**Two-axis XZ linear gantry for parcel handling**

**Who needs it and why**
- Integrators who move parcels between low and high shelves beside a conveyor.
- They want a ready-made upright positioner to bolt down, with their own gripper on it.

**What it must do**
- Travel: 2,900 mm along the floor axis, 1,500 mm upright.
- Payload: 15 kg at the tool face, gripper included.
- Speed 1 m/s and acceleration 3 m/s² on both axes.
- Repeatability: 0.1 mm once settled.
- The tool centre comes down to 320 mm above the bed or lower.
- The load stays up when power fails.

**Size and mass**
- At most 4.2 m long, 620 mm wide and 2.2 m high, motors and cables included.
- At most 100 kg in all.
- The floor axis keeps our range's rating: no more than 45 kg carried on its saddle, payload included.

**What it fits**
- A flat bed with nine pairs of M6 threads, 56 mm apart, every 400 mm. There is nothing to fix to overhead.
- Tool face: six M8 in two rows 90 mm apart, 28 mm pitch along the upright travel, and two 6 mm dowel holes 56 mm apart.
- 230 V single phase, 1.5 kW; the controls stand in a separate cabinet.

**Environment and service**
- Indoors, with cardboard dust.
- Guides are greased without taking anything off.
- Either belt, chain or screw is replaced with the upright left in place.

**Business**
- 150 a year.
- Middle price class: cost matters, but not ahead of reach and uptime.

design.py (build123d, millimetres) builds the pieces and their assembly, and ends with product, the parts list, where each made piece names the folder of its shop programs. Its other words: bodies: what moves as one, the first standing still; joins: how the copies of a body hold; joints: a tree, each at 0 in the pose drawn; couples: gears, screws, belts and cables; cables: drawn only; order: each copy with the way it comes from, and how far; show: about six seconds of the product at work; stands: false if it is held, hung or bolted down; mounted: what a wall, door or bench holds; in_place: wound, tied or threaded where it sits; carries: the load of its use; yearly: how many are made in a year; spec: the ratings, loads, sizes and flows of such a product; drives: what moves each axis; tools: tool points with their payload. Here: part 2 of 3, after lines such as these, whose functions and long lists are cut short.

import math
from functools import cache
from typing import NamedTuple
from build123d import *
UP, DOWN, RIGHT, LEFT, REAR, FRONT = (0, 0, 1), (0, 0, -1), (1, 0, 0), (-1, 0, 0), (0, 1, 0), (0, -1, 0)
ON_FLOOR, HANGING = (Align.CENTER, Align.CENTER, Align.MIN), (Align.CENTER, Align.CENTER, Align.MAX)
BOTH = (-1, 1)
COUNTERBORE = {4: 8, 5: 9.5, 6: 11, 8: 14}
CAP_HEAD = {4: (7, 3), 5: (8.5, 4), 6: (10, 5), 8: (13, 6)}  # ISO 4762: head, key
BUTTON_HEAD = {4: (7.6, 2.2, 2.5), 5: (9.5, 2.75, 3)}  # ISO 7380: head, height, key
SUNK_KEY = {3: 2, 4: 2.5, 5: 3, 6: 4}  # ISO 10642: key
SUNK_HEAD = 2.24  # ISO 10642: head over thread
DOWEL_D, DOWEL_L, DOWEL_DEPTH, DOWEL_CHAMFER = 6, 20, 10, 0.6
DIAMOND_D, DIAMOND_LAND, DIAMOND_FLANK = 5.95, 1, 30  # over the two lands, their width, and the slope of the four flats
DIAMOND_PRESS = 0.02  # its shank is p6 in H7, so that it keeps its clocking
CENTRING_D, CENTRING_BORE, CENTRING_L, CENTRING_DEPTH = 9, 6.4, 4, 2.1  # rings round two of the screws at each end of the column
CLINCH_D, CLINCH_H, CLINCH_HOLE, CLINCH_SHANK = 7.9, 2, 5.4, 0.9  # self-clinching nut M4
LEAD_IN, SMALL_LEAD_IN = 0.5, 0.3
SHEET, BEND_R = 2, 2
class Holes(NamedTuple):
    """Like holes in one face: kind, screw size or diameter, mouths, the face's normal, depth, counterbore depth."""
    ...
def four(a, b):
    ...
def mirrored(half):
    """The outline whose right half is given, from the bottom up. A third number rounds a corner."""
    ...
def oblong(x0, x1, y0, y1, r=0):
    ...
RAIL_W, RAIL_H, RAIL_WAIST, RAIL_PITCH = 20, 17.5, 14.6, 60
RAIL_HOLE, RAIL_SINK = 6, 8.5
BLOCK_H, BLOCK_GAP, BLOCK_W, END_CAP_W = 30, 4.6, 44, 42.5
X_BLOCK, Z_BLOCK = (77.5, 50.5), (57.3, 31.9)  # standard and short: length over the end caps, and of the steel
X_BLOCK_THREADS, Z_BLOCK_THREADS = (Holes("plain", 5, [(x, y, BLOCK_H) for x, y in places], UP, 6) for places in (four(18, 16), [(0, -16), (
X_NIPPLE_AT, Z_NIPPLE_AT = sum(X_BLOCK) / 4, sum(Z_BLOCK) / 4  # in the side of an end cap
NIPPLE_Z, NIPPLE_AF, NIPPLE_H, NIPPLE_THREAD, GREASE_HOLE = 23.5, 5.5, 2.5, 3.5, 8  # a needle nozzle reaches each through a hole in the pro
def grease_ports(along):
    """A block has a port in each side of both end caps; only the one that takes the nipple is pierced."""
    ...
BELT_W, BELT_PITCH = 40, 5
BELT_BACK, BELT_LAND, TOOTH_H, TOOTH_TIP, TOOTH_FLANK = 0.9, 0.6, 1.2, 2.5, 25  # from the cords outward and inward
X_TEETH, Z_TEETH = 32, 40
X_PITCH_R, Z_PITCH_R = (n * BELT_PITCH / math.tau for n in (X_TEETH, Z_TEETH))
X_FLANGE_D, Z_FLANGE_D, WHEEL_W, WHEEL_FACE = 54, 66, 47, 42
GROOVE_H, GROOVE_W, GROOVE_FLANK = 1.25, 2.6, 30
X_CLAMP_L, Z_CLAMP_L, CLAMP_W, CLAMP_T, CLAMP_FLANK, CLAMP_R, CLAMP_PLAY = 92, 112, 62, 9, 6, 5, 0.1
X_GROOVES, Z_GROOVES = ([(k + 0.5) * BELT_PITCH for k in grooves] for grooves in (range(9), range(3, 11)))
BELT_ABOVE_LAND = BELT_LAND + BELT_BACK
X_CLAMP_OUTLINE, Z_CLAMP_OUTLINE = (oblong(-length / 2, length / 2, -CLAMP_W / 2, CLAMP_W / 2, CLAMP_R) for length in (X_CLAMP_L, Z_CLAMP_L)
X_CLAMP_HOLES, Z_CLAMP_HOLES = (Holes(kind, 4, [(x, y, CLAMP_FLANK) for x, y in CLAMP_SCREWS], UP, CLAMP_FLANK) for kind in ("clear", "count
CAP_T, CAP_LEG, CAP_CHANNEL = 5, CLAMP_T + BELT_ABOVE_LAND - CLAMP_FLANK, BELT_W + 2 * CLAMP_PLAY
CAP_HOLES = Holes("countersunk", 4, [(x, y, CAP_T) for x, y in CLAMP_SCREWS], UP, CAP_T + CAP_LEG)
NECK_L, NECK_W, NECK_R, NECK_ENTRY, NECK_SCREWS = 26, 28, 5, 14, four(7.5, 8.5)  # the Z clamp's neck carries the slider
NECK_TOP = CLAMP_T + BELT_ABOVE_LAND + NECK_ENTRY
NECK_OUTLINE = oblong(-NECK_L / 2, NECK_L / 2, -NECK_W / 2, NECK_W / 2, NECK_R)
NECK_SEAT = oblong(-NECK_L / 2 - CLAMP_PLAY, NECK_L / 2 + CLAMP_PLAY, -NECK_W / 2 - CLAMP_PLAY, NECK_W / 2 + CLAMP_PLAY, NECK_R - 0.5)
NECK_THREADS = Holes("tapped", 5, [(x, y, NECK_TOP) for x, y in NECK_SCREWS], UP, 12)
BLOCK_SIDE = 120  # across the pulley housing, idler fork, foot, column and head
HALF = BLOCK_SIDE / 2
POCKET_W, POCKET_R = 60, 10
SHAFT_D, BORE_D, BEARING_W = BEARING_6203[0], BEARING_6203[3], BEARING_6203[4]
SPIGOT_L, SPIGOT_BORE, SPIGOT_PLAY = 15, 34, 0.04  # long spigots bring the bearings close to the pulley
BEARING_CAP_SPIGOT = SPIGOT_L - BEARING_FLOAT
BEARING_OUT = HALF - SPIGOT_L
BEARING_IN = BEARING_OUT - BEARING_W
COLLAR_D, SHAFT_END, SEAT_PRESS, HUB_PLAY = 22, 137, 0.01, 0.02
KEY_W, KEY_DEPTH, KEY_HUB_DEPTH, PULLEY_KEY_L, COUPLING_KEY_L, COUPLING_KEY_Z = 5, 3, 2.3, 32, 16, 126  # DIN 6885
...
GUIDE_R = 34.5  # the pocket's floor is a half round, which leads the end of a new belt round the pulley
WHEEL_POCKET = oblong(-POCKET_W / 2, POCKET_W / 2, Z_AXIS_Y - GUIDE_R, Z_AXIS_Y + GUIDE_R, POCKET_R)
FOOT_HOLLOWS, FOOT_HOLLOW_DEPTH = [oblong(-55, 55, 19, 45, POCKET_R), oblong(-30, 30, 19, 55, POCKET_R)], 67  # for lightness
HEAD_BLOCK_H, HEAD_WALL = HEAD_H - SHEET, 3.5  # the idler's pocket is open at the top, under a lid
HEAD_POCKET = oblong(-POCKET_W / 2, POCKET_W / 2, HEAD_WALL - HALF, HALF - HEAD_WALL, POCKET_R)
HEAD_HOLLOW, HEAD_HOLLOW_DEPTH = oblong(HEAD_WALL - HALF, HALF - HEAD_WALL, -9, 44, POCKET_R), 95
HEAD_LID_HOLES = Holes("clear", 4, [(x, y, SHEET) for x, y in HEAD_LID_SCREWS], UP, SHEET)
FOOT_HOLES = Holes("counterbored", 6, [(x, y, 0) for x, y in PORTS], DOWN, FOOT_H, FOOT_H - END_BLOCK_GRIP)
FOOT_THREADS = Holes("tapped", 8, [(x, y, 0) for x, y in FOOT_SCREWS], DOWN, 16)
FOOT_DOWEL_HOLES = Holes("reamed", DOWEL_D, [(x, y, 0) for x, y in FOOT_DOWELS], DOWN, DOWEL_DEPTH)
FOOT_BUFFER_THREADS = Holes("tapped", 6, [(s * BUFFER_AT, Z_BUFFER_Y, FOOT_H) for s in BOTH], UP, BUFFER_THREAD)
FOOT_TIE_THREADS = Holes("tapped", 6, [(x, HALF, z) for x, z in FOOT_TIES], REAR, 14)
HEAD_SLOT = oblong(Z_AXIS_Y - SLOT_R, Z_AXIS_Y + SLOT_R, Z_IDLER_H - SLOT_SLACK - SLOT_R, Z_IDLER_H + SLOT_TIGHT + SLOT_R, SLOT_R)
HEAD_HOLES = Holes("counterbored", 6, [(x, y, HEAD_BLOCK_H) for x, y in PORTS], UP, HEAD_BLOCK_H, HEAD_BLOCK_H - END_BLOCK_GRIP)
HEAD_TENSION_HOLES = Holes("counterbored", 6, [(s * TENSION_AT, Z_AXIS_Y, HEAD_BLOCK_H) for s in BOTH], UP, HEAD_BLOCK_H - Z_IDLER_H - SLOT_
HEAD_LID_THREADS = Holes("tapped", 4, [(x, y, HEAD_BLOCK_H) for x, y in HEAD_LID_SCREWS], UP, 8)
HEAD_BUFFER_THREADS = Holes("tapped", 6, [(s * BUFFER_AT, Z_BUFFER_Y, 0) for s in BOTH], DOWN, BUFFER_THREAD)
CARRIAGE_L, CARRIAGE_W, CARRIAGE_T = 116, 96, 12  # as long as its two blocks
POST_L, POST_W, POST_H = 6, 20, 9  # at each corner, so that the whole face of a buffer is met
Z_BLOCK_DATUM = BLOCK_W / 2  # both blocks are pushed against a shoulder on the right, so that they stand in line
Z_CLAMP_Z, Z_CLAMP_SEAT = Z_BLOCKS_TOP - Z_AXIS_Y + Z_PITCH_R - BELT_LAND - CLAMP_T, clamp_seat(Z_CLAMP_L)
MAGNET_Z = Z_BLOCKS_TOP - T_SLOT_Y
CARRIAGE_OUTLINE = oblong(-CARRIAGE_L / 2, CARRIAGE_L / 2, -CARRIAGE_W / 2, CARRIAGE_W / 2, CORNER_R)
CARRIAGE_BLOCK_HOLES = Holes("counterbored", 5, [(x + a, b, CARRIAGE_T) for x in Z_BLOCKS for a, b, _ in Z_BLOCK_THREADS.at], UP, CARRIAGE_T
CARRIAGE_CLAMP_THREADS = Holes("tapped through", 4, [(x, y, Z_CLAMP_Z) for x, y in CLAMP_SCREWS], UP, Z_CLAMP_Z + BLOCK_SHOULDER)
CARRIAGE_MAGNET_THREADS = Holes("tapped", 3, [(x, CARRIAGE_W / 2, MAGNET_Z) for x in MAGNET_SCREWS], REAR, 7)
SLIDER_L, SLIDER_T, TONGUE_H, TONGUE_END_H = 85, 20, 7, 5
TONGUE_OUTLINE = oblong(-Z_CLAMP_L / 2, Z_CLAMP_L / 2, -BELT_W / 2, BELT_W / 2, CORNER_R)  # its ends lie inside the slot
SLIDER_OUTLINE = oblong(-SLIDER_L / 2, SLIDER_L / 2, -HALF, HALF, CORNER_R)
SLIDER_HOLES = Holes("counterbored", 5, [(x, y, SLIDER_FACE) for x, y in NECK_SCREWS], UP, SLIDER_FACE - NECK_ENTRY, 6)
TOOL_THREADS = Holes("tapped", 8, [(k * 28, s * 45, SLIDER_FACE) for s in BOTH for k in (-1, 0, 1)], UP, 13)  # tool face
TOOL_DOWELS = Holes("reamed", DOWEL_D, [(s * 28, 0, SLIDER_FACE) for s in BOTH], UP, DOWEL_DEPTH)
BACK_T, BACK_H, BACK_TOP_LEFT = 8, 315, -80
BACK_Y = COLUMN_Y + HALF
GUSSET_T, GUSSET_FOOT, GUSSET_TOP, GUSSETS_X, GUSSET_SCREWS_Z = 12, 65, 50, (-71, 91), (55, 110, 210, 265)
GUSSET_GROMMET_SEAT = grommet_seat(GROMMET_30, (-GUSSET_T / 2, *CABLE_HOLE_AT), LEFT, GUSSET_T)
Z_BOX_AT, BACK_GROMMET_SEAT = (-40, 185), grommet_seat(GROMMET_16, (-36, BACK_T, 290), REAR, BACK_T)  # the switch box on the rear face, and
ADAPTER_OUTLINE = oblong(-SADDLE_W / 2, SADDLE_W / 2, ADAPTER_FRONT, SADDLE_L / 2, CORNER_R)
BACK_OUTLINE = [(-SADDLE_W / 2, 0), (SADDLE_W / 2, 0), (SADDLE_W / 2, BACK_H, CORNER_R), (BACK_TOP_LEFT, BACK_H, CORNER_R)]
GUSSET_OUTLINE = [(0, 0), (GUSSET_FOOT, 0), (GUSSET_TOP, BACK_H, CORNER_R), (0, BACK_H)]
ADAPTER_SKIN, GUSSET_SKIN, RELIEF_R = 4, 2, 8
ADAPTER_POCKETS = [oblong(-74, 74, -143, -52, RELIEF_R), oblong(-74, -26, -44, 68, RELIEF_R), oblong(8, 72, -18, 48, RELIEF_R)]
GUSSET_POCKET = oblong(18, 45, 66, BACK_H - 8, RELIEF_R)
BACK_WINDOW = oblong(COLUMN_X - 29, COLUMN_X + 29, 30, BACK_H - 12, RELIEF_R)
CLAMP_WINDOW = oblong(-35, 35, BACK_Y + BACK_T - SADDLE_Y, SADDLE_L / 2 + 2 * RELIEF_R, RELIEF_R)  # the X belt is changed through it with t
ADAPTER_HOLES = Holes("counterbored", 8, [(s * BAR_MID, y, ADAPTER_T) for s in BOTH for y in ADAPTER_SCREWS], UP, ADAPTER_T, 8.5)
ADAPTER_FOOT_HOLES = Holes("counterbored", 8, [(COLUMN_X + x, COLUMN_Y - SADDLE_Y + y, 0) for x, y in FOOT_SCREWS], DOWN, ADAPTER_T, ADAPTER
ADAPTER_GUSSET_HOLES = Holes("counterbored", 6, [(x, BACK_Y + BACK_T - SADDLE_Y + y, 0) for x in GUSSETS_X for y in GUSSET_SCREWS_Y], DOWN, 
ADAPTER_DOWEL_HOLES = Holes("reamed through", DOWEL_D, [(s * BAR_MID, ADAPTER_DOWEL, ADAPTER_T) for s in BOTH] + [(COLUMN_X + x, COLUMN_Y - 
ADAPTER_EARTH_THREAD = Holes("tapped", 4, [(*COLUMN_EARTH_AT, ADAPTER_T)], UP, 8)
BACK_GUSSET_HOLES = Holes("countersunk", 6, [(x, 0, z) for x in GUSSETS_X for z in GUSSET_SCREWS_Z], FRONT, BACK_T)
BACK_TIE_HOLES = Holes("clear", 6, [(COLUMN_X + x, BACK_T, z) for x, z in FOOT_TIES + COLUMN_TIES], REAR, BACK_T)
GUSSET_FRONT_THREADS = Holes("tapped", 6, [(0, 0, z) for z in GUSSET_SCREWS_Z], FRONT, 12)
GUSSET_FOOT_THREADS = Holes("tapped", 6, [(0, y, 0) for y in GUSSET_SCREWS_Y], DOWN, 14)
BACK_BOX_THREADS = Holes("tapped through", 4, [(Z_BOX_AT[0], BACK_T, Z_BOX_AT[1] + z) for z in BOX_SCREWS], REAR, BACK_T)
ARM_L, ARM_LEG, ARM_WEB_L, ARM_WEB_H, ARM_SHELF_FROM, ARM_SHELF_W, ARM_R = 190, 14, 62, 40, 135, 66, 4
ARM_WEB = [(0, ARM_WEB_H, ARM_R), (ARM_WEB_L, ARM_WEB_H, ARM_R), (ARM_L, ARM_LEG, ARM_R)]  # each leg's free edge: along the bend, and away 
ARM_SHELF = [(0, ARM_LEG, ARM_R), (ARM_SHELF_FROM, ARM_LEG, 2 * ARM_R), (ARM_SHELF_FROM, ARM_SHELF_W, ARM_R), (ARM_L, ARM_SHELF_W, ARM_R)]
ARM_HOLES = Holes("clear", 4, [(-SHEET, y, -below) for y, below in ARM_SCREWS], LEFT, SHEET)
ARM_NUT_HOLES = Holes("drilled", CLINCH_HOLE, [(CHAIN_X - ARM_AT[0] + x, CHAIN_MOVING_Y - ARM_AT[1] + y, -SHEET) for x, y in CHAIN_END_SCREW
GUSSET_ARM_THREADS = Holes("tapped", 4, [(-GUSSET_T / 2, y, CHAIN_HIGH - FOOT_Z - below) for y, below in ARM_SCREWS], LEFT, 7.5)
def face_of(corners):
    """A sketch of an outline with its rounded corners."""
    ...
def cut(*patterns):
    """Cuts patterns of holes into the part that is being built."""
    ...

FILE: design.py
def step(d, z0, z1, mode=Mode.ADD):
    """A round step about z."""
    with Locations((0, 0, z0)):
        Cylinder(d / 2, z1 - z0, align=ON_FLOOR, mode=mode)


def rims(part, d):
    """The circular edges of one diameter."""
    return part.edges().filter_by(GeomType.CIRCLE).filter_by(lambda e: abs(2 * e.radius - d) < 1e-4)


def outer_rims(part, d, axis=Axis.Z):
    groups = rims(part, d).group_by(lambda e: round(e.arc_center.dot(axis.direction), 3))
    return groups[0] + groups[-1]


def lead_in(part, mouth):
    """Chamfers the edges that bound the mouth of a pocket."""
    chamfer(part.edges().filter_by(lambda e: mouth.distance_to(e @ 0.5) < 1e-4), LEAD_IN)


def pocket(part, outline, mouth_z, floor_z):
    mouth = Plane.XY.offset(mouth_z) * face_of(outline)
    extrude(mouth, floor_z - mouth_z, dir=UP, mode=Mode.SUBTRACT)
    lead_in(part, mouth)


def cross_bore(part, y, z):
    """The bore for both bearings of a drive shaft."""
    with Locations(Plane(origin=(0, y, z), z_dir=RIGHT)):
        Cylinder(BORE_D / 2, BLOCK_SIDE, mode=Mode.SUBTRACT)
    chamfer(outer_rims(part, BORE_D, Axis.X), LEAD_IN)


def tension_slot(part, outline):
    """The slot through both cheeks in which an idler shaft is drawn along; its outline is seen along x."""
    (y0, z0, _), _, (y1, z1, _), _ = outline
    with BuildSketch(Plane.YZ) as slot, Locations(((y0 + y1) / 2, (z0 + z1) / 2)):
        SlotOverall(max(y1 - y0, z1 - z0), 2 * SLOT_R, rotation=90 * (z1 - z0 > y1 - y0))
    extrude(slot.sketch, HALF, both=True, mode=Mode.SUBTRACT)
    for side in BOTH:
        lead_in(part, Pos(side * HALF, 0, 0) * slot.sketch)


def angle_section(foot, leg):
    """A sheet bent once, with its outside corner at the origin."""
    return face_of([(0, 0, BEND_R + SHEET), (foot, 0), (foot, SHEET), (SHEET, SHEET, BEND_R), (SHEET, leg), (0, leg)])


def cut_corners(side, corner):
    half = side / 2
    return face_of(mirrored([(half - corner, -half), (half, corner - half), (half, half - corner), (half - corner, half)]))


# ================================================================ base module
def make_base_profile():
    with BuildPart() as base:
        extrude(Plane.XZ * face_of(BASE_SECTION), BASE_L, dir=REAR)
        cut(*BASE_HOLES)
    return base.part


def make_cover():
    with BuildPart() as cover:
        extrude(Plane.XZ * face_of(COVER_SECTION), COVER_L, dir=REAR)
        cut(COVER_HOLES)
    return cover.part


def make_end_plate():
    with BuildPart() as plate:
        extrude(Plane.XZ * face_of(END_PLATE_OUTLINE), PLATE_T, dir=REAR)
        with BuildSketch(Plane.YZ):  # bevel between the shoulders
            Polygon((0, BASE_H - BEVEL_L * math.tan(math.radians(BEVEL_ANGLE))), (BEVEL_L, BASE_H), (0, BASE_H), align=None)
        extrude(amount=COVER_FLAT, both=True, mode=Mode.SUBTRACT)
        cut(END_PLATE_HOLES, END_PLATE_NOTCHES)
    return plate.part


def make_drive_plate():
    with BuildPart() as plate:
        extrude(Plane.XZ * face_of(DRIVE_PLATE_OUTLINE), PLATE_T, dir=REAR)
        chamfer(plate.edges().filter_by(Axis.X).group_by(Axis.Z)[-1].group_by(Axis.Y)[0], COVER_RAMP)
        cut(DRIVE_PLATE_HOLES, DRIVE_PLATE_HOUSING_HOLES, DRIVE_PLATE_DOWELS, DRIVE_PLATE_BASE_DOWELS, DRIVE_PLATE_BUFFER_THREADS, DRIVE_PLATE_COVER_THREADS, *DRIVE_PLATE_GROMMET_SEAT)
    return plate.part


def make_idler_fork():
    with BuildPart() as fork:
        Box(BLOCK_SIDE, FORK_L, FORK_H, align=(Align.CENTER, Align.MIN, Align.MIN))
        pocket(fork, FORK_GAP, FORK_H, 0)
        tension_slot(fork, FORK_SLOT)
        cut(FORK_HOLES, FORK_DOWEL_HOLES, FORK_COVER_THREADS, FORK_TENSION_HOLES, FORK_BUFFER_THREADS)
    return fork.part


def make_pulley_housing():
    with BuildPart() as housing:
        with Locations((0, HOUSING_FRONT, 0)):
            Box(BLOCK_SIDE, HOUSING_BACK - HOUSING_FRONT, HOUSING_H, align=(Align.CENTER, Align.MIN, Align.CENTER))
        pocket(housing, HOUSING_POCKET, HOUSING_H / 2, HOUSING_FLOOR)
        cross_bore(housing, 0, 0)
        cut(HOUSING_THREADS, HOUSING_DOWEL_HOLES, HOUSING_LID_THREADS, HOUSING_BOX_THREADS, HOUSING_CLIP_THREAD, *drive_threads(0, 0))
    return housing.part


def make_housing_lid():
    with BuildPart() as lid:
        extrude(face_of(LID_OUTLINE), SHEET)
        cut(LID_HOLES)
    return lid.part


def make_saddle():
    with BuildPart() as saddle:
        extrude(Plane.YZ * face_of(SADDLE_SECTION), SADDLE_L / 2, both=True)
        with Locations((0, -WING_FROM, 0)):
            Box(SADDLE_L, WING_FROM - BLOCK_DATUM, BLOCK_SHOULDER, align=(Align.CENTER, Align.MIN, Align.MAX))
        with Locations(*[(0, s * sum(HEM_GROOVE) / 2, HEM_FLOOR) for s in BOTH]):
            Box(SADDLE_L, HEM_GROOVE[1] - HEM_GROOVE[0], SADDLE_DECK - HEM_FLOOR, align=ON_FLOOR, mode=Mode.SUBTRACT)
        pocket(saddle, X_CLAMP_SEAT, SADDLE_DECK, X_CLAMP_Z)
        cut(SADDLE_BLOCK_HOLES, SADDLE_THREADS, SADDLE_DOWELS, SADDLE_CLAMP_THREADS, SADDLE_PAD_THREADS, SADDLE_FLAG_THREADS)
    return saddle.part


def make_glide_pad():
    with BuildPart() as pad:
        extrude(face_of(PAD_OUTLINE), PAD_H)
        chamfer(pad.faces().sort_by(Axis.Z)[-1].edges(), PAD_RAMP)
        cut(PAD_HOLES)
    return pad.part


def belt_teeth(outline, grooves):
    """The clamp's flanks, and the strip between them that takes the belt's teeth."""
    flare = GROOVE_H * math.tan(math.radians(GROOVE_FLANK))
    with BuildPart() as plate:
        Box(2 * outline[1][0], BELT_W, CLAMP_T, align=ON_FLOOR)
        with BuildSketch(Plane.XZ):
            for x, width in grooves:
                with Locations((x, CLAMP_T - GROOVE_H)):
                    Trapezoid(width + 2 * flare, GROOVE_H, 90 - GROOVE_FLANK, rotation=180, align=(Align.CENTER, Align.MAX))
        extrude(amount=BELT_W / 2, both=True, mode=Mode.SUBTRACT)
        extrude(face_of(outline), CLAMP_FLANK)
    return plate.part


def make_x_belt_clamp():
    with BuildPart() as clamp:
        add(belt_teeth(X_CLAMP_OUTLINE, [(s * x, GROOVE_W) for s in BOTH for x in X_GROOVES]))
        cut(X_CLAMP_HOLES)
    return clamp.part


def make_z_belt_clamp():
    round_neck = (0, 2 * Z_GROOVES[0] + GROOVE_W)
    with BuildPart() as clamp:
        add(belt_teeth(Z_CLAMP_OUTLINE, [round_neck, *[(s * x, GROOVE_W) for s in BOTH for x in Z_GROOVES[1:]]]))
        extrude(face_of(NECK_OUTLINE), NECK_TOP)
        chamfer(clamp.faces().sort_by(Axis.Z)[-1].edges(), LEAD_IN)
        cut(Z_CLAMP_HOLES, NECK_THREADS)
    return clamp.part


def make_clamp_cap():
    with BuildPart() as cap:
        extrude(Plane.XY.offset(-CAP_LEG) * face_of(X_CLAMP_OUTLINE), CAP_LEG + CAP_T)
        Box(X_CLAMP_L, CAP_CHANNEL, CAP_LEG, align=HANGING, mode=Mode.SUBTRACT)
        cut(CAP_HOLES)
    return cap.part


# ================================================================ upright module
def make_adapter_plate():
    with BuildPart() as plate:
        with BuildSketch():
            add(face_of(ADAPTER_OUTLINE))
            add(face_of(CLAMP_WINDOW), mode=Mode.SUBTRACT)
        extrude(amount=ADAPTER_T)
        for relief in ADAPTER_POCKETS:
            extrude(face_of(relief), ADAPTER_T - ADAPTER_SKIN, mode=Mode.SUBTRACT)
        cut(ADAPTER_HOLES, ADAPTER_FOOT_HOLES, ADAPTER_GUSSET_HOLES, ADAPTER_DOWEL_HOLES, ADAPTER_EARTH_THREAD)
        chamfer(rims(plate, DOWEL_D), SMALL_LEAD_IN)
    return plate.part


def make_back_plate():
    with BuildPart() as plate:
        extrude(Plane.XZ * face_of(BACK_OUTLINE), BACK_T, dir=REAR)
        extrude(Plane.XZ * face_of(BACK_WINDOW), BACK_T, dir=REAR, mode=Mode.SUBTRACT)
        cut(BACK_GUSSET_HOLES, BACK_TIE_HOLES, BACK_BOX_THREADS, *BACK_GROMMET_SEAT)
    return plate.part


def make_gusset():
    with BuildPart() as gusset:
        extrude(Plane.YZ * face_of(GUSSET_OUTLINE), GUSSET_T / 2, both=True)
        extrude(Plane.YZ.offset(-GUSSET_T / 2) * face_of(GUSSET_POCKET), GUSSET_T - GUSSET_SKIN, mode=Mode.SUBTRACT)
        cut(GUSSET_FRONT_THREADS, GUSSET_FOOT_THREADS, GUSSET_ARM_THREADS, *GUSSET_GROMMET_SEAT)
    return gusset.part


def make_foot_block():
    with BuildPart() as guide:
        with Locations(Plane(origin=(0, Z_AXIS_Y, Z_DRIVE_H), z_dir=RIGHT, x_dir=UP)):
            Cylinder(GUIDE_R, POCKET_W)
        fillet(guide.edges().filter_by(GeomType.CIRCLE), POCKET_R)
        split(bisect_by=Plane.XY.offset(Z_DRIVE_H), keep=Keep.BOTTOM)
    with BuildPart() as foot:
        extrude(face_of(END_BLOCK_OUTLINE), FOOT_H)
        pocket(foot, WHEEL_POCKET, FOOT_H, Z_DRIVE_H)
        add(guide.part, mode=Mode.SUBTRACT)
        for hollow in FOOT_HOLLOWS:
            extrude(Plane.XY.offset(FOOT_H) * face_of(hollow), -FOOT_HOLLOW_DEPTH, mode=Mode.SUBTRACT)
        cross_bore(foot, Z_AXIS_Y, Z_DRIVE_H)
        cut(FOOT_HOLES, FOOT_RING_SEATS, FOOT_THREADS, FOOT_DOWEL_HOLES, FOOT_BUFFER_THREADS, FOOT_TIE_THREADS, *drive_threads(Z_AXIS_Y, Z_DRIVE_H))
    return foot.part


def make_column_profile():
    with BuildPart() as column:
        with BuildSketch():
            add(face_of(COLUMN_SECTION))
            for void in COLUMN_VOIDS:
                add(face_of(void), mode=Mode.SUBTRACT)
            with Locations(*PORTS):
                Circle(PORT_CORE / 2, mode=Mode.SUBTRACT)
        extrude(amount=COLUMN_L)
        extrude(face_of(oblong(*Z_SEAT, Z_SEAT_Y - Z_SHOULDER_H, Z_SEAT_Y)), COLUMN_L, mode=Mode.SUBTRACT)  # seat and shoulders, milled
        cut(*COLUMN_HOLES)
    return column.part


def make_head_block():
    with BuildPart() as head:
        extrude(face_of(END_BLOCK_OUTLINE), HEAD_BLOCK_H)
        pocket(head, HEAD_POCKET, 0, HEAD_BLOCK_H)
        extrude(face_of(HEAD_HOLLOW), HEAD_HOLLOW_DEPTH, mode=Mode.SUBTRACT)
        tension_slot(head, HEAD_SLOT)
        cut(HEAD_HOLES, HEAD_RING_SEATS, HEAD_TENSION_HOLES, HEAD_BUFFER_THREADS, HEAD_LID_THREADS)
    return head.part


def make_head_lid():
    with BuildPart() as lid:
        extrude(face_of(END_BLOCK_OUTLINE), SHEET)
        cut(HEAD_LID_HOLES)
    return lid.part


def make_carriage():
    with BuildPart() as carriage:
        extrude(Plane.XY.offset(-POST_H) * face_of(CARRIAGE_OUTLINE), POST_H + CARRIAGE_T)
        Box(CARRIAGE_L - 2 * POST_L, CARRIAGE_W, POST_H, align=HANGING, mode=Mode.SUBTRACT)
        Box(CARRIAGE_L, CARRIAGE_W - 2 * POST_W, POST_H, align=HANGING, mode=Mode.SUBTRACT)
        with BuildSketch():  # the blocks' shoulder
            add(face_of(CARRIAGE_OUTLINE))
            split(bisect_by=Plane.XZ.offset(Z_BLOCK_DATUM))
        extrude(amount=BLOCK_SHOULDER, dir=DOWN)
        pocket(carriage, Z_CLAMP_SEAT, CARRIAGE_T, Z_CLAMP_Z)
        cut(CARRIAGE_BLOCK_HOLES, CARRIAGE_CLAMP_THREADS, CARRIAGE_MAGNET_THREADS)
    return carriage.part


def make_slider():
    with BuildPart() as slider:
        extrude(Plane.XY.offset(TONGUE_H) * face_of(SLIDER_OUTLINE), SLIDER_T)
        Box(SLIDER_L, BELT_W, TONGUE_H, align=ON_FLOOR)  # reaches into the slot and presses the belt ends into their clamp
        extrude(face_of(TONGUE_OUTLINE), TONGUE_END_H)
        pocket(slider, NECK_SEAT, 0, NECK_ENTRY)
        cut(SLIDER_HOLES, TOOL_THREADS, TOOL_DOWELS)
    return slider.part


# ================================================================ drive and idler
def make_drive_shaft():
    with BuildPart() as shaft:
        step(SHAFT_D - HUB_PLAY, -BEARING_OUT, SHAFT_END)
        step(SHAFT_D + SEAT_PRESS, -BEARING_OUT, -BEARING_IN)
        step(SHAFT_D + SEAT_PRESS, BEARING_IN, BEARING_OUT)
        step(COLLAR_D, WHEEL_W / 2, BEARING_IN)
        ends = shaft.faces().sort_by(Axis.Z)
        chamfer(ends[0].edges() + ends[-1].edges(), LEAD_IN)
        for z, length in KEYWAYS:
            with BuildSketch(Plane(origin=(0, SHAFT_D / 2, z), x_dir=UP, z_dir=REAR)):
                SlotOverall(length, KEY_W)
            extrude(amount=-KEY_DEPTH, mode=Mode.SUBTRACT)
    return shaft.part


def sleeve(outside, bore, length):
    with BuildPart() as ring:
        step(outside, 0, length)
        step(bore, 0, length, Mode.SUBTRACT)
        chamfer(rims(ring, bore), SMALL_LEAD_IN)
    return ring.part


def make_pulley_spacer():
    return sleeve(COLLAR_D, SPACER_BORE, BEARING_IN - WHEEL_W / 2)


def make_idler_spacer():
    return sleeve(IDLER_SPACER_D, IDLER_SPACER_BORE, IDLER_SPACER_L)

def make_bearing_cap():
    with BuildPart() as cap:
        step(BEARING_CAP_D, -BEARING_CAP_T, 0)
        step(BORE_D - SPIGOT_PLAY, 0, BEARING_CAP_SPIGOT)
        ends = cap.faces().sort_by(Axis.Z)
        chamfer(ends[0].edges() + ends[-1].edges(), LEAD_IN)
        step(SPIGOT_BORE, 0, BEARING_CAP_SPIGOT, Mode.SUBTRACT)
        cut(BEARING_CAP_HOLES)
    return cap.part


def make_coupling_housing():
    half = BELL_SIDE / 2
    with BuildPart() as bell:
        extrude(face_of(BELL_OUTLINE), BELL_L)
        with BuildSketch(Plane.XY.offset(BELL_FLANGE)), Locations(*four(half, half)):  # a rebate down each corner leads to its screw
            RectangleRounded(2 * BELL_REBATE, 2 * BELL_REBATE, BELL_REBATE_R)
        extrude(amount=BELL_L, mode=Mode.SUBTRACT)
        step(BORE_D - SPIGOT_PLAY, -SPIGOT_L, 0)
        chamfer(bell.faces().sort_by(Axis.Z)[0].edges(), LEAD_IN)
        step(SPIGOT_BORE, -SPIGOT_L, BELL_FLOOR, Mode.SUBTRACT)
        step(BELL_BORE, BELL_FLOOR, BELL_L, Mode.SUBTRACT)
        step(BELL_PILOT, BELL_L - BELL_PILOT_L, BELL_L, Mode.SUBTRACT)
        chamfer(rims(bell, BELL_PILOT).sort_by(Axis.Z)[-1], LEAD_IN)
        cut(BELL_HOLES, BELL_THREADS, BELL_KEY_HOLES, BELL_CLIP_THREAD)
    return bell.part


def make_gearbox_plate():
    with BuildPart() as plate:
        extrude(face_of(BELL_OUTLINE), GEAR_PLATE_T)
        step(BELL_PILOT - SPIGOT_PLAY, -GEAR_PLATE_SPIGOT, 0)
        step(GEARBOX_SPIGOT, -GEAR_PLATE_SPIGOT, GEAR_PLATE_T, Mode.SUBTRACT)
        chamfer([rims(plate, GEARBOX_SPIGOT).sort_by(Axis.Z)[-1], rims(plate, BELL_PILOT - SPIGOT_PLAY).sort_by(Axis.Z)[0]], LEAD_IN)
        cut(GEAR_PLATE_HOLES, GEAR_PLATE_SINKS)
    return plate.part


def make_idler_shaft():
    with BuildPart() as shaft:
        Cylinder(IDLER_SHAFT_D / 2, IDLER_SHAFT_L)
        chamfer(shaft.edges().filter_by(GeomType.CIRCLE), LEAD_IN)
        cut(IDLER_SHAFT_THREADS)
    return shaft.part


def idler_tread(pitch_r):
    """The belt runs on an idler with the tips of its teeth."""
    return round(2 * (pitch_r - BELT_LAND - TOOTH_H), 1)


def idler(pitch_r, flange_d):
    with BuildPart() as wheel:
        Cylinder(idler_tread(pitch_r) / 2, WHEEL_FACE)
        step(flange_d, WHEEL_FACE / 2, WHEEL_W / 2)
        step(flange_d, -WHEEL_W / 2, -WHEEL_FACE / 2)
        Cylinder(IDLER_BORE / 2, WHEEL_W, mode=Mode.SUBTRACT)
        chamfer(rims(wheel, IDLER_BORE), LEAD_IN)
        with Locations(*[(0, 0, s * (IDLER_BEARING_IN - INTERNAL_CIRCLIP_T + CIRCLIP_GROOVE_W / 2)) for s in BOTH]):
            Cylinder(INTERNAL_CIRCLIP_GROOVE / 2, CIRCLIP_GROOVE_W, mode=Mode.SUBTRACT)
    return wheel.part


def make_x_idler():
    return idler(X_PITCH_R, X_FLANGE_D)


def make_z_idler():
    return idler(Z_PITCH_R, Z_FLANGE_D)


# ================================================================ sheet metal
def make_flag():
    with BuildPart() as flag:
        extrude(Plane(origin=(0, 0, 0), x_dir=FRONT, z_dir=RIGHT) * angle_section(FLAG_FOOT, FLAG_H), FLAG_L / 2, both=True)
        cut(FLAG_HOLES)
    return flag.part


def make_chain_tray():
    outer = BEND_R + SHEET
    section = [(0, 0, outer), (0, TRAY_WALL), (-SHEET, TRAY_WALL), (-SHEET, SHEET, BEND_R), (SHEET - TRAY_W, SHEET, BEND_R), (SHEET - TRAY_W, TRAY_LIP), (-TRAY_W, TRAY_LIP), (-TRAY_W, 0, outer)]
    with BuildPart() as tray:
        extrude(Plane.XZ * face_of(section), TRAY_L, dir=REAR)
        cut(TRAY_HOLES, TRAY_NUT_HOLES)
    return tray.part


def make_chain_arm():
    stub = 2 * (BEND_R + SHEET)
    root = [(ARM_L, stub), (0, stub)]
    with BuildPart() as arm:
        extrude(Plane(origin=(0, 0, 0), x_dir=DOWN, z_dir=REAR) * angle_section(stub, stub), ARM_L, dir=REAR)
        extrude(Plane(origin=(0, 0, 0), x_dir=REAR, z_dir=LEFT) * face_of(root + ARM_WEB), SHEET, dir=LEFT)
        extrude(Plane(origin=(0, 0, 0), x_dir=REAR, z_dir=UP) * face_of(root + ARM_SHELF), SHEET, dir=DOWN)
        cut(ARM_HOLES, ARM_NUT_HOLES)
    return arm.part


# ================================================================ bought: guides, belts, bearings
def rail_section(play):
    w, waist, h = RAIL_W / 2 + play, RAIL_WAIST / 2 + play, RAIL_H
    return Plane.YZ * face_of(mirrored([(w - 0.5, -play), (w, 0.5), (w, h * 0.45), (waist, h * 0.58), (waist, h * 0.68), (w, h * 0.8), (w, h * 0.95 + play), (w - h * 0.05, h + play)]))


def rail_screws(count):
    return Holes("counterbored", 5, [(x, 0, RAIL_H) for x in rail_holes(count)], UP, RAIL_H, RAIL_SINK)


def rail(length, count):
    with BuildPart() as bar:
        extrude(rail_section(0), length / 2, both=True)
        with Locations(*rail_screws(count).at):
            CounterBoreHole(RAIL_HOLE / 2, COUNTERBORE[5] / 2, RAIL_SINK, RAIL_H)
    return bar.part


def make_x_rail():
    return rail(X_RAIL_L, X_RAIL_HOLES)


def make_z_rail():
    return rail(Z_RAIL_L, Z_RAIL_HOLES)


def ball_block(length, steel_length, *threads):
    with BuildPart() as block:
        with Locations((0, 0, BLOCK_GAP)):
            Box(steel_length, BLOCK_W, BLOCK_H - BLOCK_GAP, align=ON_FLOOR)
            chamfer(block.edges().filter_by(Axis.X).group_by(Axis.Z)[-1], 0.6)
            Box(length, END_CAP_W, BLOCK_H - BLOCK_GAP - 1.3, align=ON_FLOOR)  # end caps with the wipers
        extrude(rail_section(0.03), length / 2, both=True, mode=Mode.SUBTRACT)
        cut(*threads)
    return block.part


def make_x_block():
    return ball_block(*X_BLOCK, X_BLOCK_THREADS, *grease_ports(X_NIPPLE_AT))


def make_z_block():
    return ball_block(*Z_BLOCK, Z_BLOCK_THREADS, *grease_ports(Z_NIPPLE_AT))


def make_grease_nipple():
    with BuildPart() as nipple:
        with BuildSketch():
            RegularPolygon(NIPPLE_AF / 2, 6, major_radius=False)
        extrude(amount=NIPPLE_H)
        step(4, -NIPPLE_THREAD, 0)
        with Locations((0, 0, NIPPLE_H)):
            CounterSinkHole(0.75, 2, NIPPLE_H + NIPPLE_THREAD, 90)
    return nipple.part


def belt(pitch_r, centres, notch_at=None):
    """Drive pulley at the origin, idler at x = centres. An open belt whose ends butt in the clamp is drawn as a closed loop."""
    wrap, root = math.pi * pitch_r, TOOTH_TIP / 2 + TOOTH_H * math.tan(math.radians(TOOTH_FLANK))

    def point(s, inward):
        side, s = (1, s) if s < centres + wrap else (-1, s - centres - wrap)
        turn, r = max(s - centres, 0) / pitch_r, pitch_r - inward
        return centres / 2 + side * (min(s, centres) - centres / 2 + r * math.sin(turn)), side * r * math.cos(turn)

    tooth = [(-root, BELT_LAND), (-TOOTH_TIP / 2, BELT_LAND + TOOTH_H), (TOOTH_TIP / 2, BELT_LAND + TOOTH_H), (root, BELT_LAND)]
    teeth = [point((k + 0.5) * BELT_PITCH + s, inward) for k in range(round(2 * (centres + wrap) / BELT_PITCH)) for s, inward in tooth]
    with BuildSketch() as back, Locations((centres / 2, 0)):
        SlotCenterToCenter(centres, 2 * (pitch_r + BELT_BACK))
    with BuildPart() as band:
        extrude(Plane.XY.offset(-BELT_W / 2) * Face(back.wire(), [Wire.make_polygon(teeth)]), BELT_W, dir=UP, clean=False)
        if notch_at:  # both ends are notched to lie round the clamp's neck
            extrude(Plane(origin=(notch_at, pitch_r, 0), x_dir=RIGHT, z_dir=REAR) * face_of(NECK_SEAT), BELT_PITCH, both=True, mode=Mode.SUBTRACT, clean=False)
    return band.part


def make_x_belt():
    return belt(X_PITCH_R, X_DRIVE_Y - X_IDLER_Y)


def make_z_belt():
    return belt(Z_PITCH_R, HEAD_Z + Z_IDLER_H - FOOT_Z - Z_DRIVE_H, SLIDER_Z - FOOT_Z - Z_DRIVE_H)


def keyed_bore(d, z0, z1):
    step(d, z0, z1, Mode.SUBTRACT)
    with Locations((0, 0, z0)):
        Box(KEY_W, d / 2 + KEY_HUB_DEPTH, z1 - z0, align=(Align.CENTER, Align.MIN, Align.MIN), mode=Mode.SUBTRACT)


def pulley(teeth, pitch_r, flange_d):
    with BuildPart() as wheel:
        with BuildSketch():
            Circle(pitch_r - BELT_LAND)
            with PolarLocations(pitch_r - BELT_LAND, teeth, 180 / teeth):
                Trapezoid(GROOVE_W + 2 * GROOVE_H * math.tan(math.radians(TOOTH_FLANK)), GROOVE_H, 90 - TOOTH_FLANK, rotation=90, align=(Align.CENTER, Align.MIN), mode=Mode.SUBTRACT)
        extrude(amount=WHEEL_FACE / 2, both=True)
        step(flange_d, WHEEL_FACE / 2, WHEEL_W / 2)
        step(flange_d, -WHEEL_W / 2, -WHEEL_FACE / 2)
        keyed_bore(PULLEY_BORE, -WHEEL_W / 2, WHEEL_W / 2)
    return wheel.part


def make_x_pulley():
    return pulley(X_TEETH, X_PITCH_R, X_FLANGE_D)


def make_z_pulley():
    return pulley(Z_TEETH, Z_PITCH_R, Z_FLANGE_D)


def inner_ring(bearing):
    return sleeve(bearing[1], bearing[0], bearing[4])


def outer_ring(bearing):
    return sleeve(bearing[3], bearing[2], bearing[4])


def make_centring_ring():
    with BuildPart() as ring:
        step(CENTRING_D, -CENTRING_L / 2, CENTRING_L / 2)
        chamfer(rims(ring, CENTRING_D), SMALL_LEAD_IN)
        step(CENTRING_BORE, -CENTRING_L / 2, CENTRING_L / 2, Mode.SUBTRACT)
    return ring.part


def make_clinch_nut():
    with BuildPart() as nut:
        step(CLINCH_D, 0, CLINCH_H)
        step(CLINCH_HOLE, -CLINCH_SHANK, 0)
        step(4, -CLINCH_SHANK, CLINCH_H, Mode.SUBTRACT)
    return nut.part


def make_internal_circlip_ring():
    outer = INTERNAL_CIRCLIP_GROOVE / 2  # it presses on the groove's floor
    reach, across = outer - INTERNAL_CIRCLIP_LUG + INTERNAL_CIRCLIP_HOLE, INTERNAL_CIRCLIP_GAP / 2 + INTERNAL_CIRCLIP_HOLE  # a plier hole from the middle of the ring, and of the gap
    turn = math.asin(across / reach)
    with BuildPart() as ring:
        with BuildSketch() as flat:
            Circle(outer + INTERNAL_CIRCLIP_B)
            with Locations((0, -0.2 * INTERNAL_CIRCLIP_B)):
                Circle(outer - 0.8 * INTERNAL_CIRCLIP_B, mode=Mode.SUBTRACT)  # off centre: the ring thins towards its lugs
            with Locations(Location((0, 0, 0), (0, 0, math.degrees(turn)))):
                with Locations((-INTERNAL_CIRCLIP_GAP / 4, -outer)):
                    Rectangle(2 * INTERNAL_CIRCLIP_HOLE + INTERNAL_CIRCLIP_GAP / 2, 2 * INTERNAL_CIRCLIP_LUG)
            mirror(about=Plane.YZ)
            Circle(outer, mode=Mode.INTERSECT)
            Rectangle(INTERNAL_CIRCLIP_GAP, 2 * outer, align=(Align.CENTER, Align.MAX), mode=Mode.SUBTRACT)
            fillet(flat.vertices(), 0.2 * INTERNAL_CIRCLIP_B)
            with Locations(*[(side * across, -reach * math.cos(turn)) for side in (-1, 1)]):
                Circle(INTERNAL_CIRCLIP_HOLE / 2, mode=Mode.SUBTRACT)  # for the pliers
        extrude(amount=INTERNAL_CIRCLIP_T)
    return ring.part


def key(length):
    with BuildPart() as bar:
        with BuildSketch():
            SlotOverall(length, KEY_W)
        extrude(amount=KEY_W)
    return bar.part


def make_dowel():
    with BuildPart() as pin:
        Cylinder(DOWEL_D / 2, DOWEL_L, align=ON_FLOOR)
        chamfer(pin.edges().filter_by(GeomType.CIRCLE), DOWEL_CHAMFER)
    return pin.part


def make_diamond_pin():
    """A round shank, and a head that is relieved along x and bears on two lands along y."""
    tip = DIAMOND_D / 2 + DIAMOND_LAND / 2 / math.tan(math.radians(DIAMOND_FLANK))
    waist = tip * math.tan(math.radians(DIAMOND_FLANK))
    with BuildPart() as pin:
        step(DOWEL_D + DIAMOND_PRESS, 0, DOWEL_DEPTH)
        step(DIAMOND_D, DOWEL_DEPTH, DOWEL_L)
        ends = pin.faces().sort_by(Axis.Z)
        chamfer(ends[0].edges() + ends[-1].edges(), DOWEL_CHAMFER)
        with BuildSketch(Plane.XY.offset(DOWEL_DEPTH)):
            Circle(DOWEL_D)
            Polygon((0, -tip), (waist, 0), (0, tip), (-waist, 0), align=None, mode=Mode.SUBTRACT)
        extrude(amount=DOWEL_L - DOWEL_DEPTH, mode=Mode.SUBTRACT)
    return pin.part


def make_buffer_stud():
    with BuildPart() as stud:
        step(BUFFER_D, 0, SHEET)
        step(6, -BUFFER_STUD, 0)
    return stud.part


def make_buffer_rubber():
    with BuildPart() as rubber:
        step(BUFFER_D, SHEET, BUFFER_H)
        fillet(rubber.edges().sort_by(Axis.Z)[-1], 2)
    return rubber.part


# ================================================================ bought: coupling, gearbox, motors
def sectors(count, start, degrees, inner):
    with BuildSketch() as star:
        with PolarLocations(0, count, start):
            Polygon((0, 0), *[(COUPLING_D, s * COUPLING_D * math.tan(math.radians(degrees / 2))) for s in BOTH], align=None)
        Circle(inner / 2, mode=Mode.SUBTRACT)
        Circle(COUPLING_D / 2, mode=Mode.INTERSECT)
    return star.sketch


def clamp_screw(across, along, seat):
    """The sunk screw across the slit of a clamp hub."""
    with Locations(Plane(origin=(across, 0, along), z_dir=REAR)):
        step(8.6, seat, COUPLING_D, Mode.SUBTRACT)
        step(5, -1, 1)
        step(4, seat - 3, seat, Mode.SUBTRACT)


def coupling_hub(bore):
    with BuildPart() as hub:
        step(COUPLING_D, 0, HUB_L)
        extrude(Plane.XY.offset(HUB_L) * sectors(3, 0, 40, COUPLING_D / 2), JAW_L - 1)
        keyed_bore(bore, 0, HUB_L)
        Box(COUPLING_D / 2, 1, 2 * HUB_SCREW[1], align=(Align.MIN, Align.CENTER, Align.MIN), mode=Mode.SUBTRACT)  # slit
        clamp_screw(*HUB_SCREW, 11)
    return hub.part


def make_coupling_spider():
    with BuildPart() as spider:
        extrude(sectors(6, 30, 20, COUPLING_D / 2 - 4), JAW_L)
        step(COUPLING_D / 2 - 1, 0, JAW_L)
        step(GEARBOX_SHAFT_D, 0, JAW_L, Mode.SUBTRACT)
    return spider.part


def make_gearbox_case():
    elbow_from = ELBOW_Z - GEARBOX_D / 2
    with BuildPart() as case:
        extrude(ELBOW.offset(-ELBOW_UNDER) * cut_corners(GEARBOX_D, 6), ELBOW_UNDER + THROAT_FROM)
        chamfer(case.faces().sort_by(Axis.Y)[0].edges(), ELBOW_BEVEL)
        extrude(ELBOW.offset(THROAT_FROM) * cut_corners(THROAT_SIDE, 10), FLANGE_FROM - THROAT_FROM)
        step(GEARBOX_SPIGOT - 0.02, -3, 0)
        step(GEARBOX_D, 0, elbow_from)
        step(RING_D, elbow_from - RING_L, elbow_from + 4)
        for z in STAGE_SEAMS:
            step(GEARBOX_D, z, z + 1, Mode.SUBTRACT)
            step(GEARBOX_D - 1, z, z + 1)
        plug = Plane(origin=(FILL_PLUG_SINK - GEARBOX_D / 2, 0, FILL_PLUG_Z), z_dir=LEFT)
        with Locations(plug):
            step(FILL_PLUG_D, 0, FILL_PLUG_SINK, Mode.SUBTRACT)
        with BuildSketch(plug):
            RegularPolygon(FILL_PLUG_KEY / 2, 6, major_radius=False)
        extrude(amount=-FILL_PLUG_KEY, mode=Mode.SUBTRACT)
        step(OUTPUT_D + 0.06, -3, ELBOW_Z, Mode.SUBTRACT)
        step(2 * BEVEL_FACE[1] + 1, ELBOW_Z - BEVEL_FACE[1] - 0.05, ELBOW_Z, Mode.SUBTRACT)
        with Locations(ELBOW):
            step(PINION_D + 0.06, 0, FLANGE_FROM, Mode.SUBTRACT)
            step(2 * BEVEL_FACE[1] + 2, 0, BEVEL_FACE[1] + 0.05, Mode.SUBTRACT)
            step(INPUT_HUB_D + 8, INPUT_HUB[0] - 0.05, FLANGE_FROM, Mode.SUBTRACT)
        cut(GEARBOX_THREADS)
    return case.part


def make_gearbox_flange():
    height = FLANGE_TOP - FLANGE_FROM
    with BuildPart() as flange:
        extrude(cut_corners(SERVO_SIDE, 6), height)
        step(SERVO_SPIGOT, height - 4, height, Mode.SUBTRACT)
        step(INPUT_HUB_D + 14, 0, height, Mode.SUBTRACT)
        cut(FLANGE_THREADS, Holes("drilled", 6, [(INPUT_SCREW[0], SERVO_SIDE / 2, INPUT_SCREW[1] - FLANGE_FROM)], REAR, SERVO_SIDE / 2))
    return flange.part


def bevel_wheel(apex):
    """The pitch cone of a wheel of the gearbox's bevel pair; its teeth and the planet stage are left undrawn."""
    near, far = BEVEL_FACE
    with Locations(apex.offset(near)):
        Cone(near - 0.1, far - 0.1, far - near, align=ON_FLOOR)


def make_gearbox_output():
    with BuildPart() as shaft:
        step(OUTPUT_D, -5, ELBOW_Z - BEVEL_FACE[1])
        bevel_wheel(Plane(origin=ELBOW.origin, z_dir=DOWN))
        step(GEARBOX_SHAFT_D, -GEARBOX_SHAFT_L, -5)
        with BuildSketch(Plane(origin=(0, 0, 14 - GEARBOX_SHAFT_L), x_dir=UP, z_dir=REAR)):
            SlotOverall(25, KEY_W)
        extrude(amount=GEARBOX_SHAFT_D / 2 + KEY_W - KEY_DEPTH)
    return shaft.part


def make_gearbox_input():
    with BuildPart() as shaft:
        bevel_wheel(Plane.XY)
        step(PINION_D, BEVEL_FACE[1], INPUT_HUB[0])
        step(INPUT_HUB_D, *INPUT_HUB)
        step(SERVO_SHAFT_D, FLANGE_TOP - SERVO_SHAFT_L - 1, INPUT_HUB[1], Mode.SUBTRACT)
        with Locations((0, 0, INPUT_HUB[1])):  # slit of the clamp hub
            Box(INPUT_HUB_D, 1, 20, align=(Align.MIN, Align.CENTER, Align.MAX), mode=Mode.SUBTRACT)
        clamp_screw(*INPUT_SCREW, 9)
    return shaft.part


def motor_socket(length):
    """Where the plug sits: behind the motor, pointing down."""
    return Plane(origin=(MOTOR_SOCKET_OUT, 0, length - MOTOR_SOCKET_DROP), z_dir=DOWN)


def motor(length):
    with BuildPart() as case:
        extrude(cut_corners(SERVO_SIDE, 6), MOTOR_FLANGE)
        extrude(cut_corners(SERVO_SIDE, 24), length - ENCODER_L)
        step(ENCODER_D, 0, length)
        chamfer(case.faces().sort_by(Axis.Z)[-1].edges(), 3)
        step(SERVO_SPIGOT - 0.02, -3, 0)
        with Locations(motor_socket(length)):
            step(20, -26, 0)
            step(17, -9, 0, Mode.SUBTRACT)
        with Locations((SERVO_SIDE / 2, 0, length - ENCODER_L - 11)):
            Box(16, 18, 16)
        step(SERVO_SHAFT_D + 0.06, -3, MOTOR_SHAFT_END + 0.05, Mode.SUBTRACT)
        step(ROTOR_D + 1, ROTOR[0] - 0.05, ROTOR[1] + 1, Mode.SUBTRACT)
        cut(MOTOR_HOLES)
    return case.part


def make_x_motor():
    return motor(X_MOTOR_L)


def make_z_motor():
    return motor(Z_MOTOR_L)


def make_motor_shaft():
    with BuildPart() as shaft:
        step(SERVO_SHAFT_D, -SERVO_SHAFT_L, MOTOR_SHAFT_END)
        step(ROTOR_D, *ROTOR)
        chamfer(shaft.edges().sort_by(Axis.Z)[0], LEAD_IN)
    return shaft.part


# ================================================================ bought: switches, connectors, chain ends
def make_switch():
    with BuildPart() as switch:
        with Locations((-SWITCH_SPOT, 0, 0)):
            Box(SWITCH_L, SWITCH_SIDE, SWITCH_SIDE, align=(Align.MIN, Align.CENTER, Align.MIN))
        with Locations((0, 0, SWITCH_SIDE)):  # sensing face
            Cylinder(3, 0.4, mode=Mode.SUBTRACT)
        cut(SWITCH_THREADS)
    return switch.part


def make_magnetic_switch():  # its screw spreads it against the slot's walls; it is drawn spread
    with BuildPart() as switch:
        with Locations((-SWITCH_SPOT, 0, 0)):
            Box(SLOT_SWITCH_L, T_SLOT_MOUTH, SLOT_SWITCH_H, align=(Align.MIN, Align.CENTER, Align.MIN))
        with Locations((SLOT_SWITCH_SCREW, 0, SLOT_SWITCH_H)):
            Cylinder(1.75, 0.6, mode=Mode.SUBTRACT)
            Box(3.5, 0.6, 2, mode=Mode.SUBTRACT)
    return switch.part


def make_switch_magnet():
    with BuildPart() as magnet:
        Box(MAGNET_L, MAGNET_W, MAGNET_T, align=ON_FLOOR)
        cut(MAGNET_HOLES)
    return magnet.part


def contacts(x, mouth, mate, count, male=False):
    """A threaded mouth round a keyed insert with female contacts, or round a keyed sleeve with male ones."""
    insert = 0.7 * mate
    with Locations((x, 0, mouth)):
        Cylinder(mate / 2, SOCKET_DEPTH, align=HANGING, mode=Mode.SUBTRACT)
    with Locations((x, 0, mouth - 0.5)):
        Cylinder(insert / 2, SOCKET_DEPTH - 0.5, align=HANGING)
        with Locations((0, insert / 2, 0)):
            Box(0.9, 0.7, SOCKET_DEPTH - 2, align=HANGING, mode=Mode.SUBTRACT)
        if male:
            Cylinder(insert / 2 - PIN_SLEEVE_T, SOCKET_DEPTH - 2, align=HANGING, mode=Mode.SUBTRACT)
        with PolarLocations(0.29 * insert, count):
            Cylinder(0.5, SOCKET_DEPTH - 2, align=HANGING, mode=Mode.ADD if male else Mode.SUBTRACT)


def inline_socket(mate, count, male=False):
    """A closed socket on a cable's end; its cord grip seals and holds the sheath."""
    with BuildPart() as socket:
        step(SOCKET_D, -SOCKET_BACK, SOCKET_FRONT)
        with BuildSketch(Plane.XY.offset(-SOCKET_BACK)):
            RegularPolygon(8.5, 6, major_radius=False)
        extrude(amount=-7)
        step(15, -SOCKET_TAIL, -SOCKET_BACK)
        fillet(socket.edges().sort_by(Axis.Z)[0], 3)
        contacts(0, SOCKET_FRONT, mate, count, male)
    return socket.part


def make_switch_box():
    with BuildPart() as box:
        extrude(face_of(oblong(-BOX_L / 2, BOX_L / 2, -BOX_W / 2, BOX_W / 2, 5)), BOX_H)
        contacts(BOX_OUTLET, BOX_H, 12, 5)
        for x in BOX_PORTS:
            contacts(x, BOX_H, 8, 3)
        cut(BOX_HOLES)
    return box.part


def make_switch_plug():
    with BuildPart() as plug:
        step(8, -SWITCH_PLUG_REACH, 0)
        step(SWITCH_PLUG_D, 0, 8)
        step(SWITCH_PLUG_D - 1, 8, SWITCH_PLUG_L)
        chamfer(plug.edges().sort_by(Axis.Z)[-1], 2)
        step(5.8, -SWITCH_PLUG_REACH, 0, Mode.SUBTRACT)
    return plug.part


def make_signal_plug():
    with BuildPart() as plug:
        step(12, -PLUG_REACH, 0)
        step(20, 0, 6)
        step(18, 6, SIGNAL_PLUG_TURN + 9)
        fillet(plug.edges().sort_by(Axis.Z)[-1], 4)
        with Locations(Plane(origin=(0, 0, SIGNAL_PLUG_TURN), z_dir=RIGHT)):
            step(15, 0, SIGNAL_PLUG_ARM)
        step(8.7, -PLUG_REACH, 0, Mode.SUBTRACT)
    return plug.part


def make_motor_plug():
    with BuildPart() as plug:
        step(17, -PLUG_REACH, 0)
        step(21, 0, 10)
        step(18, 10, MOTOR_PLUG_L)
        chamfer(plug.edges().sort_by(Axis.Z)[-1], 3)
    return plug.part


def p_clip(d, width, t, hole):
    with BuildPart() as clip:
        with BuildSketch(Plane.XZ):
            Rectangle(hole.at[0][0] + width / 2, 2 * t, align=(Align.MIN, Align.MIN))
            with Locations((0, d / 2 + t)):
                Circle(d / 2 + t)
                Circle(d / 2, mode=Mode.SUBTRACT)
        extrude(amount=width / 2, both=True)
        cut(hole)
    return clip.part


def make_cable_clip():
    return p_clip(MOTOR_CABLE_D, CLIP_W, CLIP_T, CLIP_HOLE)


def make_socket_clip():
    return p_clip(SOCKET_D, SOCKET_CLIP_W, SOCKET_CLIP_T, SOCKET_CLIP_HOLE)


def grommet(hole, bore, flange, lip):
    with BuildPart() as ring:
        step(flange, 0, lip)
        step(flange, -SHEET - lip, -SHEET)
        fillet(ring.edges().filter_by(GeomType.CIRCLE), 0.4 * lip)
        step(hole, -SHEET, 0)
        step(bore, -SHEET - lip, lip, Mode.SUBTRACT)
    return ring.part


def make_chain_end():
    with BuildPart() as end:
        Box(CHAIN_W, CHAIN_PITCH, CHAIN_H, align=(Align.CENTER, Align.MIN, Align.MIN))
        fillet(end.edges().filter_by(Axis.X).group_by(Axis.Y)[-1], CHAIN_H / 2 - 1)
        with Locations((0, 0, CHAIN_END_FLOOR)):
            Box(CHAIN_INNER_W, CHAIN_PITCH, CHAIN_H, align=(Align.CENTER, Align.MIN, Align.MIN), mode=Mode.SUBTRACT)
        with Locations(*[(x, 0, 0) for x in COMB_TEETH]):
            Box(COMB_TOOTH_W, COMB_L, CHAIN_END_FLOOR, align=(Align.CENTER, Align.MAX, Align.MIN))
        cut(CHAIN_END_HOLES)
    return end.part


def make_earth_washer():  # its teeth, which bite through the anodising, are left undrawn
    with BuildPart() as washer:
        step(EARTH_WASHER_D, 0, EARTH_WASHER_T)
        step(EARTH_BORE, 0, EARTH_WASHER_T, Mode.SUBTRACT)
    return washer.part


def make_earth_lug():
    with BuildPart() as lug:
        with BuildSketch():
            Circle(EARTH_WASHER_D / 2)
            Rectangle(LUG_L - 1, LUG_BARREL_D - 1, align=(Align.MIN, Align.CENTER))
        extrude(amount=LUG_T)
        with Locations(Plane(origin=(0, 0, LUG_BARREL_D / 2), z_dir=RIGHT)):
            step(LUG_BARREL_D, LUG_L - LUG_BARREL_L, LUG_L)
        cut(LUG_HOLE)
    return lug.part


# ================================================================ bought: screws
SCREWS = {
    "X rail screw": ("ISO4762", 5, 16), "Z rail screw": ("ISO4762", 5, 16), "X block screw": ("ISO4762", 5, 10), "Z block screw": ("ISO4762", 5, 10),
    "End screw": ("ISO4762", 5, 25), "Fork screw": ("ISO4762", 6, 55), "Tension screw": ("ISO4762", 6, 50), "Housing screw": ("ISO4762", 6, 25),
    "Cover screw": ("ISO10642", 5, 16), "Lid screw": ("ISO7380", 4, 8), "Pad screw": ("ISO7380", 4, 12), "X clamp screw": ("ISO10642", 4, 25), "Z clamp screw": ("ISO10642", 4, 16),
    "Cap screw": ("ISO10642", 4, 12), "Coupling housing screw": ("ISO4762", 5, 30), "Gearbox plate screw": ("ISO4762", 5, 20),
    "Gearbox screw": ("ISO4762", 5, 16), "Motor screw": ("ISO4762", 5, 16), "Column screw": ("ISO4762", 6, 60), "Slider screw": ("ISO4762", 5, 16),
    "Adapter screw": ("ISO4762", 8, 20), "Foot screw": ("ISO4762", 8, 20), "Gusset screw": ("ISO10642", 6, 16), "Gusset foot screw": ("ISO4762", 6, 20),
    "Back plate screw": ("ISO4762", 6, 20), "X switch screw": ("ISO10642", 3, 12), "Magnet screw": ("ISO10642", 3, 8), "Flag screw": ("ISO7380", 4, 8),
    "Tray screw": ("ISO7380", 4, 8), "Socket clip screw": ("ISO7380", 5, 8), "Arm screw": ("ISO7380", 4, 8), "Chain screw": ("ISO7380", 4, 10), "Clip screw": ("ISO7380", 4, 8),
    "Earth screw": ("ISO7380", 4, 8), "Head lid screw": ("ISO7380", 4, 8), "Box screw": ("ISO4762", 4, 20),
}


@cache
def screw(standard, d, length):
    with BuildPart() as body:
        step(d, -length, 0)
        chamfer(body.edges().sort_by(Axis.Z)[0], 0.4)
        if standard == "ISO4762":
            (head, across), top, socket = CAP_HEAD[d], d, 0.55 * d
            step(head, 0, top)
            chamfer(body.faces().sort_by(Axis.Z)[-1].edges(), d / 12)
        elif standard == "ISO7380":
            (head, top, across), socket = BUTTON_HEAD[d], 0.35 * d
            with BuildSketch(Plane.XZ):
                with BuildLine():
                    Polyline((d / 2 - 0.4, top), (0, top), (0, 0), (head / 2, 0), (head / 2, 0.3))
                    RadiusArc((head / 2, 0.3), (d / 2 - 0.4, top), -d)
                make_face()
            revolve()
        else:
            across, top, socket, head = SUNK_KEY[d], 0, 0.45 * d, SUNK_HEAD * d
            Cone(d / 2, head / 2, (head - d) / 2, align=HANGING)
        with BuildSketch(Plane.XY.offset(top)):
            RegularPolygon(across / 2, 6, major_radius=False)
        extrude(amount=-socket, mode=Mode.SUBTRACT)
    return body.part


def seats(holes, *frames):
    """The seat of each hole, on each of the pieces that stand at these frames."""
    return [f * Location(Plane(origin=p, z_dir=holes.out).offset(-holes.sink)) for f in frames for p in holes.at]


def screws(name, holes, *frames):
    return [seat * screw(*SCREWS[name]) for seat in seats(holes, *frames)]


def skins(seat, *frames):
    """The far face of a grommet's seat."""
    return [place * Pos(0, 0, -seat[0].depth) * Rot(180, 0, 0) for place in seats(seat[0], *frames)]


def at(origin, z_dir=UP, x_dir=RIGHT):
    return Location(Plane(origin=origin, x_dir=x_dir, z_dir=z_dir))


def pin_pair(holes, frame):
    """Where the dowel and the diamond pin of a joint stand, each with its x along the line between them."""
    first, second = seats(holes, frame)
    return [at(seat.position, seat.z_axis.direction, second.position - first.position) * Pos(0, 0, -DOWEL_DEPTH) for seat in (first, second)]


# ================================================================ where things stand
BASE = Pos(0, PLATE_T, 0)
FORK = Pos(0, PLATE_T, SEAT_Z)
DRIVE_PLATE = Pos(0, BASE_END, 0)
HOUSING = Pos(0, X_DRIVE_Y, X_AXIS_Z)
LID = HOUSING * Pos(0, 0, HOUSING_H / 2)
X_RAILS = [at((s * RAIL_X, X_RAIL_Y, SEAT_Z), UP, REAR) for s in BOTH]
SADDLE = at((0, SADDLE_Y, BLOCKS_TOP), UP, REAR)
ADAPTER = Pos(0, SADDLE_Y, SADDLE_TOP)

BACK = Pos(0, BACK_Y, FOOT_Z)
GUSSETS = [BACK * Pos(x, BACK_T, 0) for x in GUSSETS_X]
FOOT, COLUMN, HEAD = (Pos(COLUMN_X, COLUMN_Y, z) for z in (FOOT_Z, COLUMN_Z, HEAD_Z))
Z_RAIL = COLUMN * at((0, Z_SEAT_Y, COLUMN_L / 2), FRONT, UP)
CARRIAGE = at((COLUMN_X, COLUMN_Y + Z_BLOCKS_TOP, SLIDER_Z), FRONT, UP)
CLAMPS = [SADDLE * Pos(X_CLAMP_AT, 0, X_CLAMP_Z), CARRIAGE * Pos(0, 0, Z_CLAMP_Z)]
CAP, SLIDER = (c * Pos(0, 0, CLAMP_T + BELT_ABOVE_LAND) for c in CLAMPS)
HEAD_LID, FLAG, MAGNET = HEAD * Pos(0, 0, HEAD_BLOCK_H), SADDLE * Pos(0, X_FLAG_Y, 0), CARRIAGE * at((0, CARRIAGE_W / 2, MAGNET_Z), REAR)
NIPPLES = [SADDLE * at((x, y, NIPPLE_Z - BLOCK_H), REAR if y > 0 else FRONT) for x, y in X_NIPPLES] + [CARRIAGE * at((x, END_CAP_W / 2, NIPPLE_Z - BLOCK_H), REAR) for x in Z_NIPPLES]
GLIDE_PADS = [SADDLE * Pos(0, s * COVER_SCREW_X, SADDLE_DECK) for s in BOTH]
DRIVES = [HOUSING * at((0, 0, 0), RIGHT, REAR), FOOT * at((0, Z_AXIS_Y, Z_DRIVE_H), RIGHT, REAR)]
IDLERS = [at((0, X_IDLER_Y, X_AXIS_Z), RIGHT, FRONT), HEAD * at((0, Z_AXIS_Y, Z_IDLER_H), RIGHT, UP)]
BEARING_CAPS, BELLS, GEAR_PLATES, GEARBOXES = ([d * Pos(0, 0, z) for d in DRIVES] for z in (-HALF, HALF, HALF + BELL_L, GEARBOX_Z))
INPUTS = [g * Location(ELBOW) for g in GEARBOXES]
MOTORS = [i * Pos(0, 0, FLANGE_TOP) for i in INPUTS]
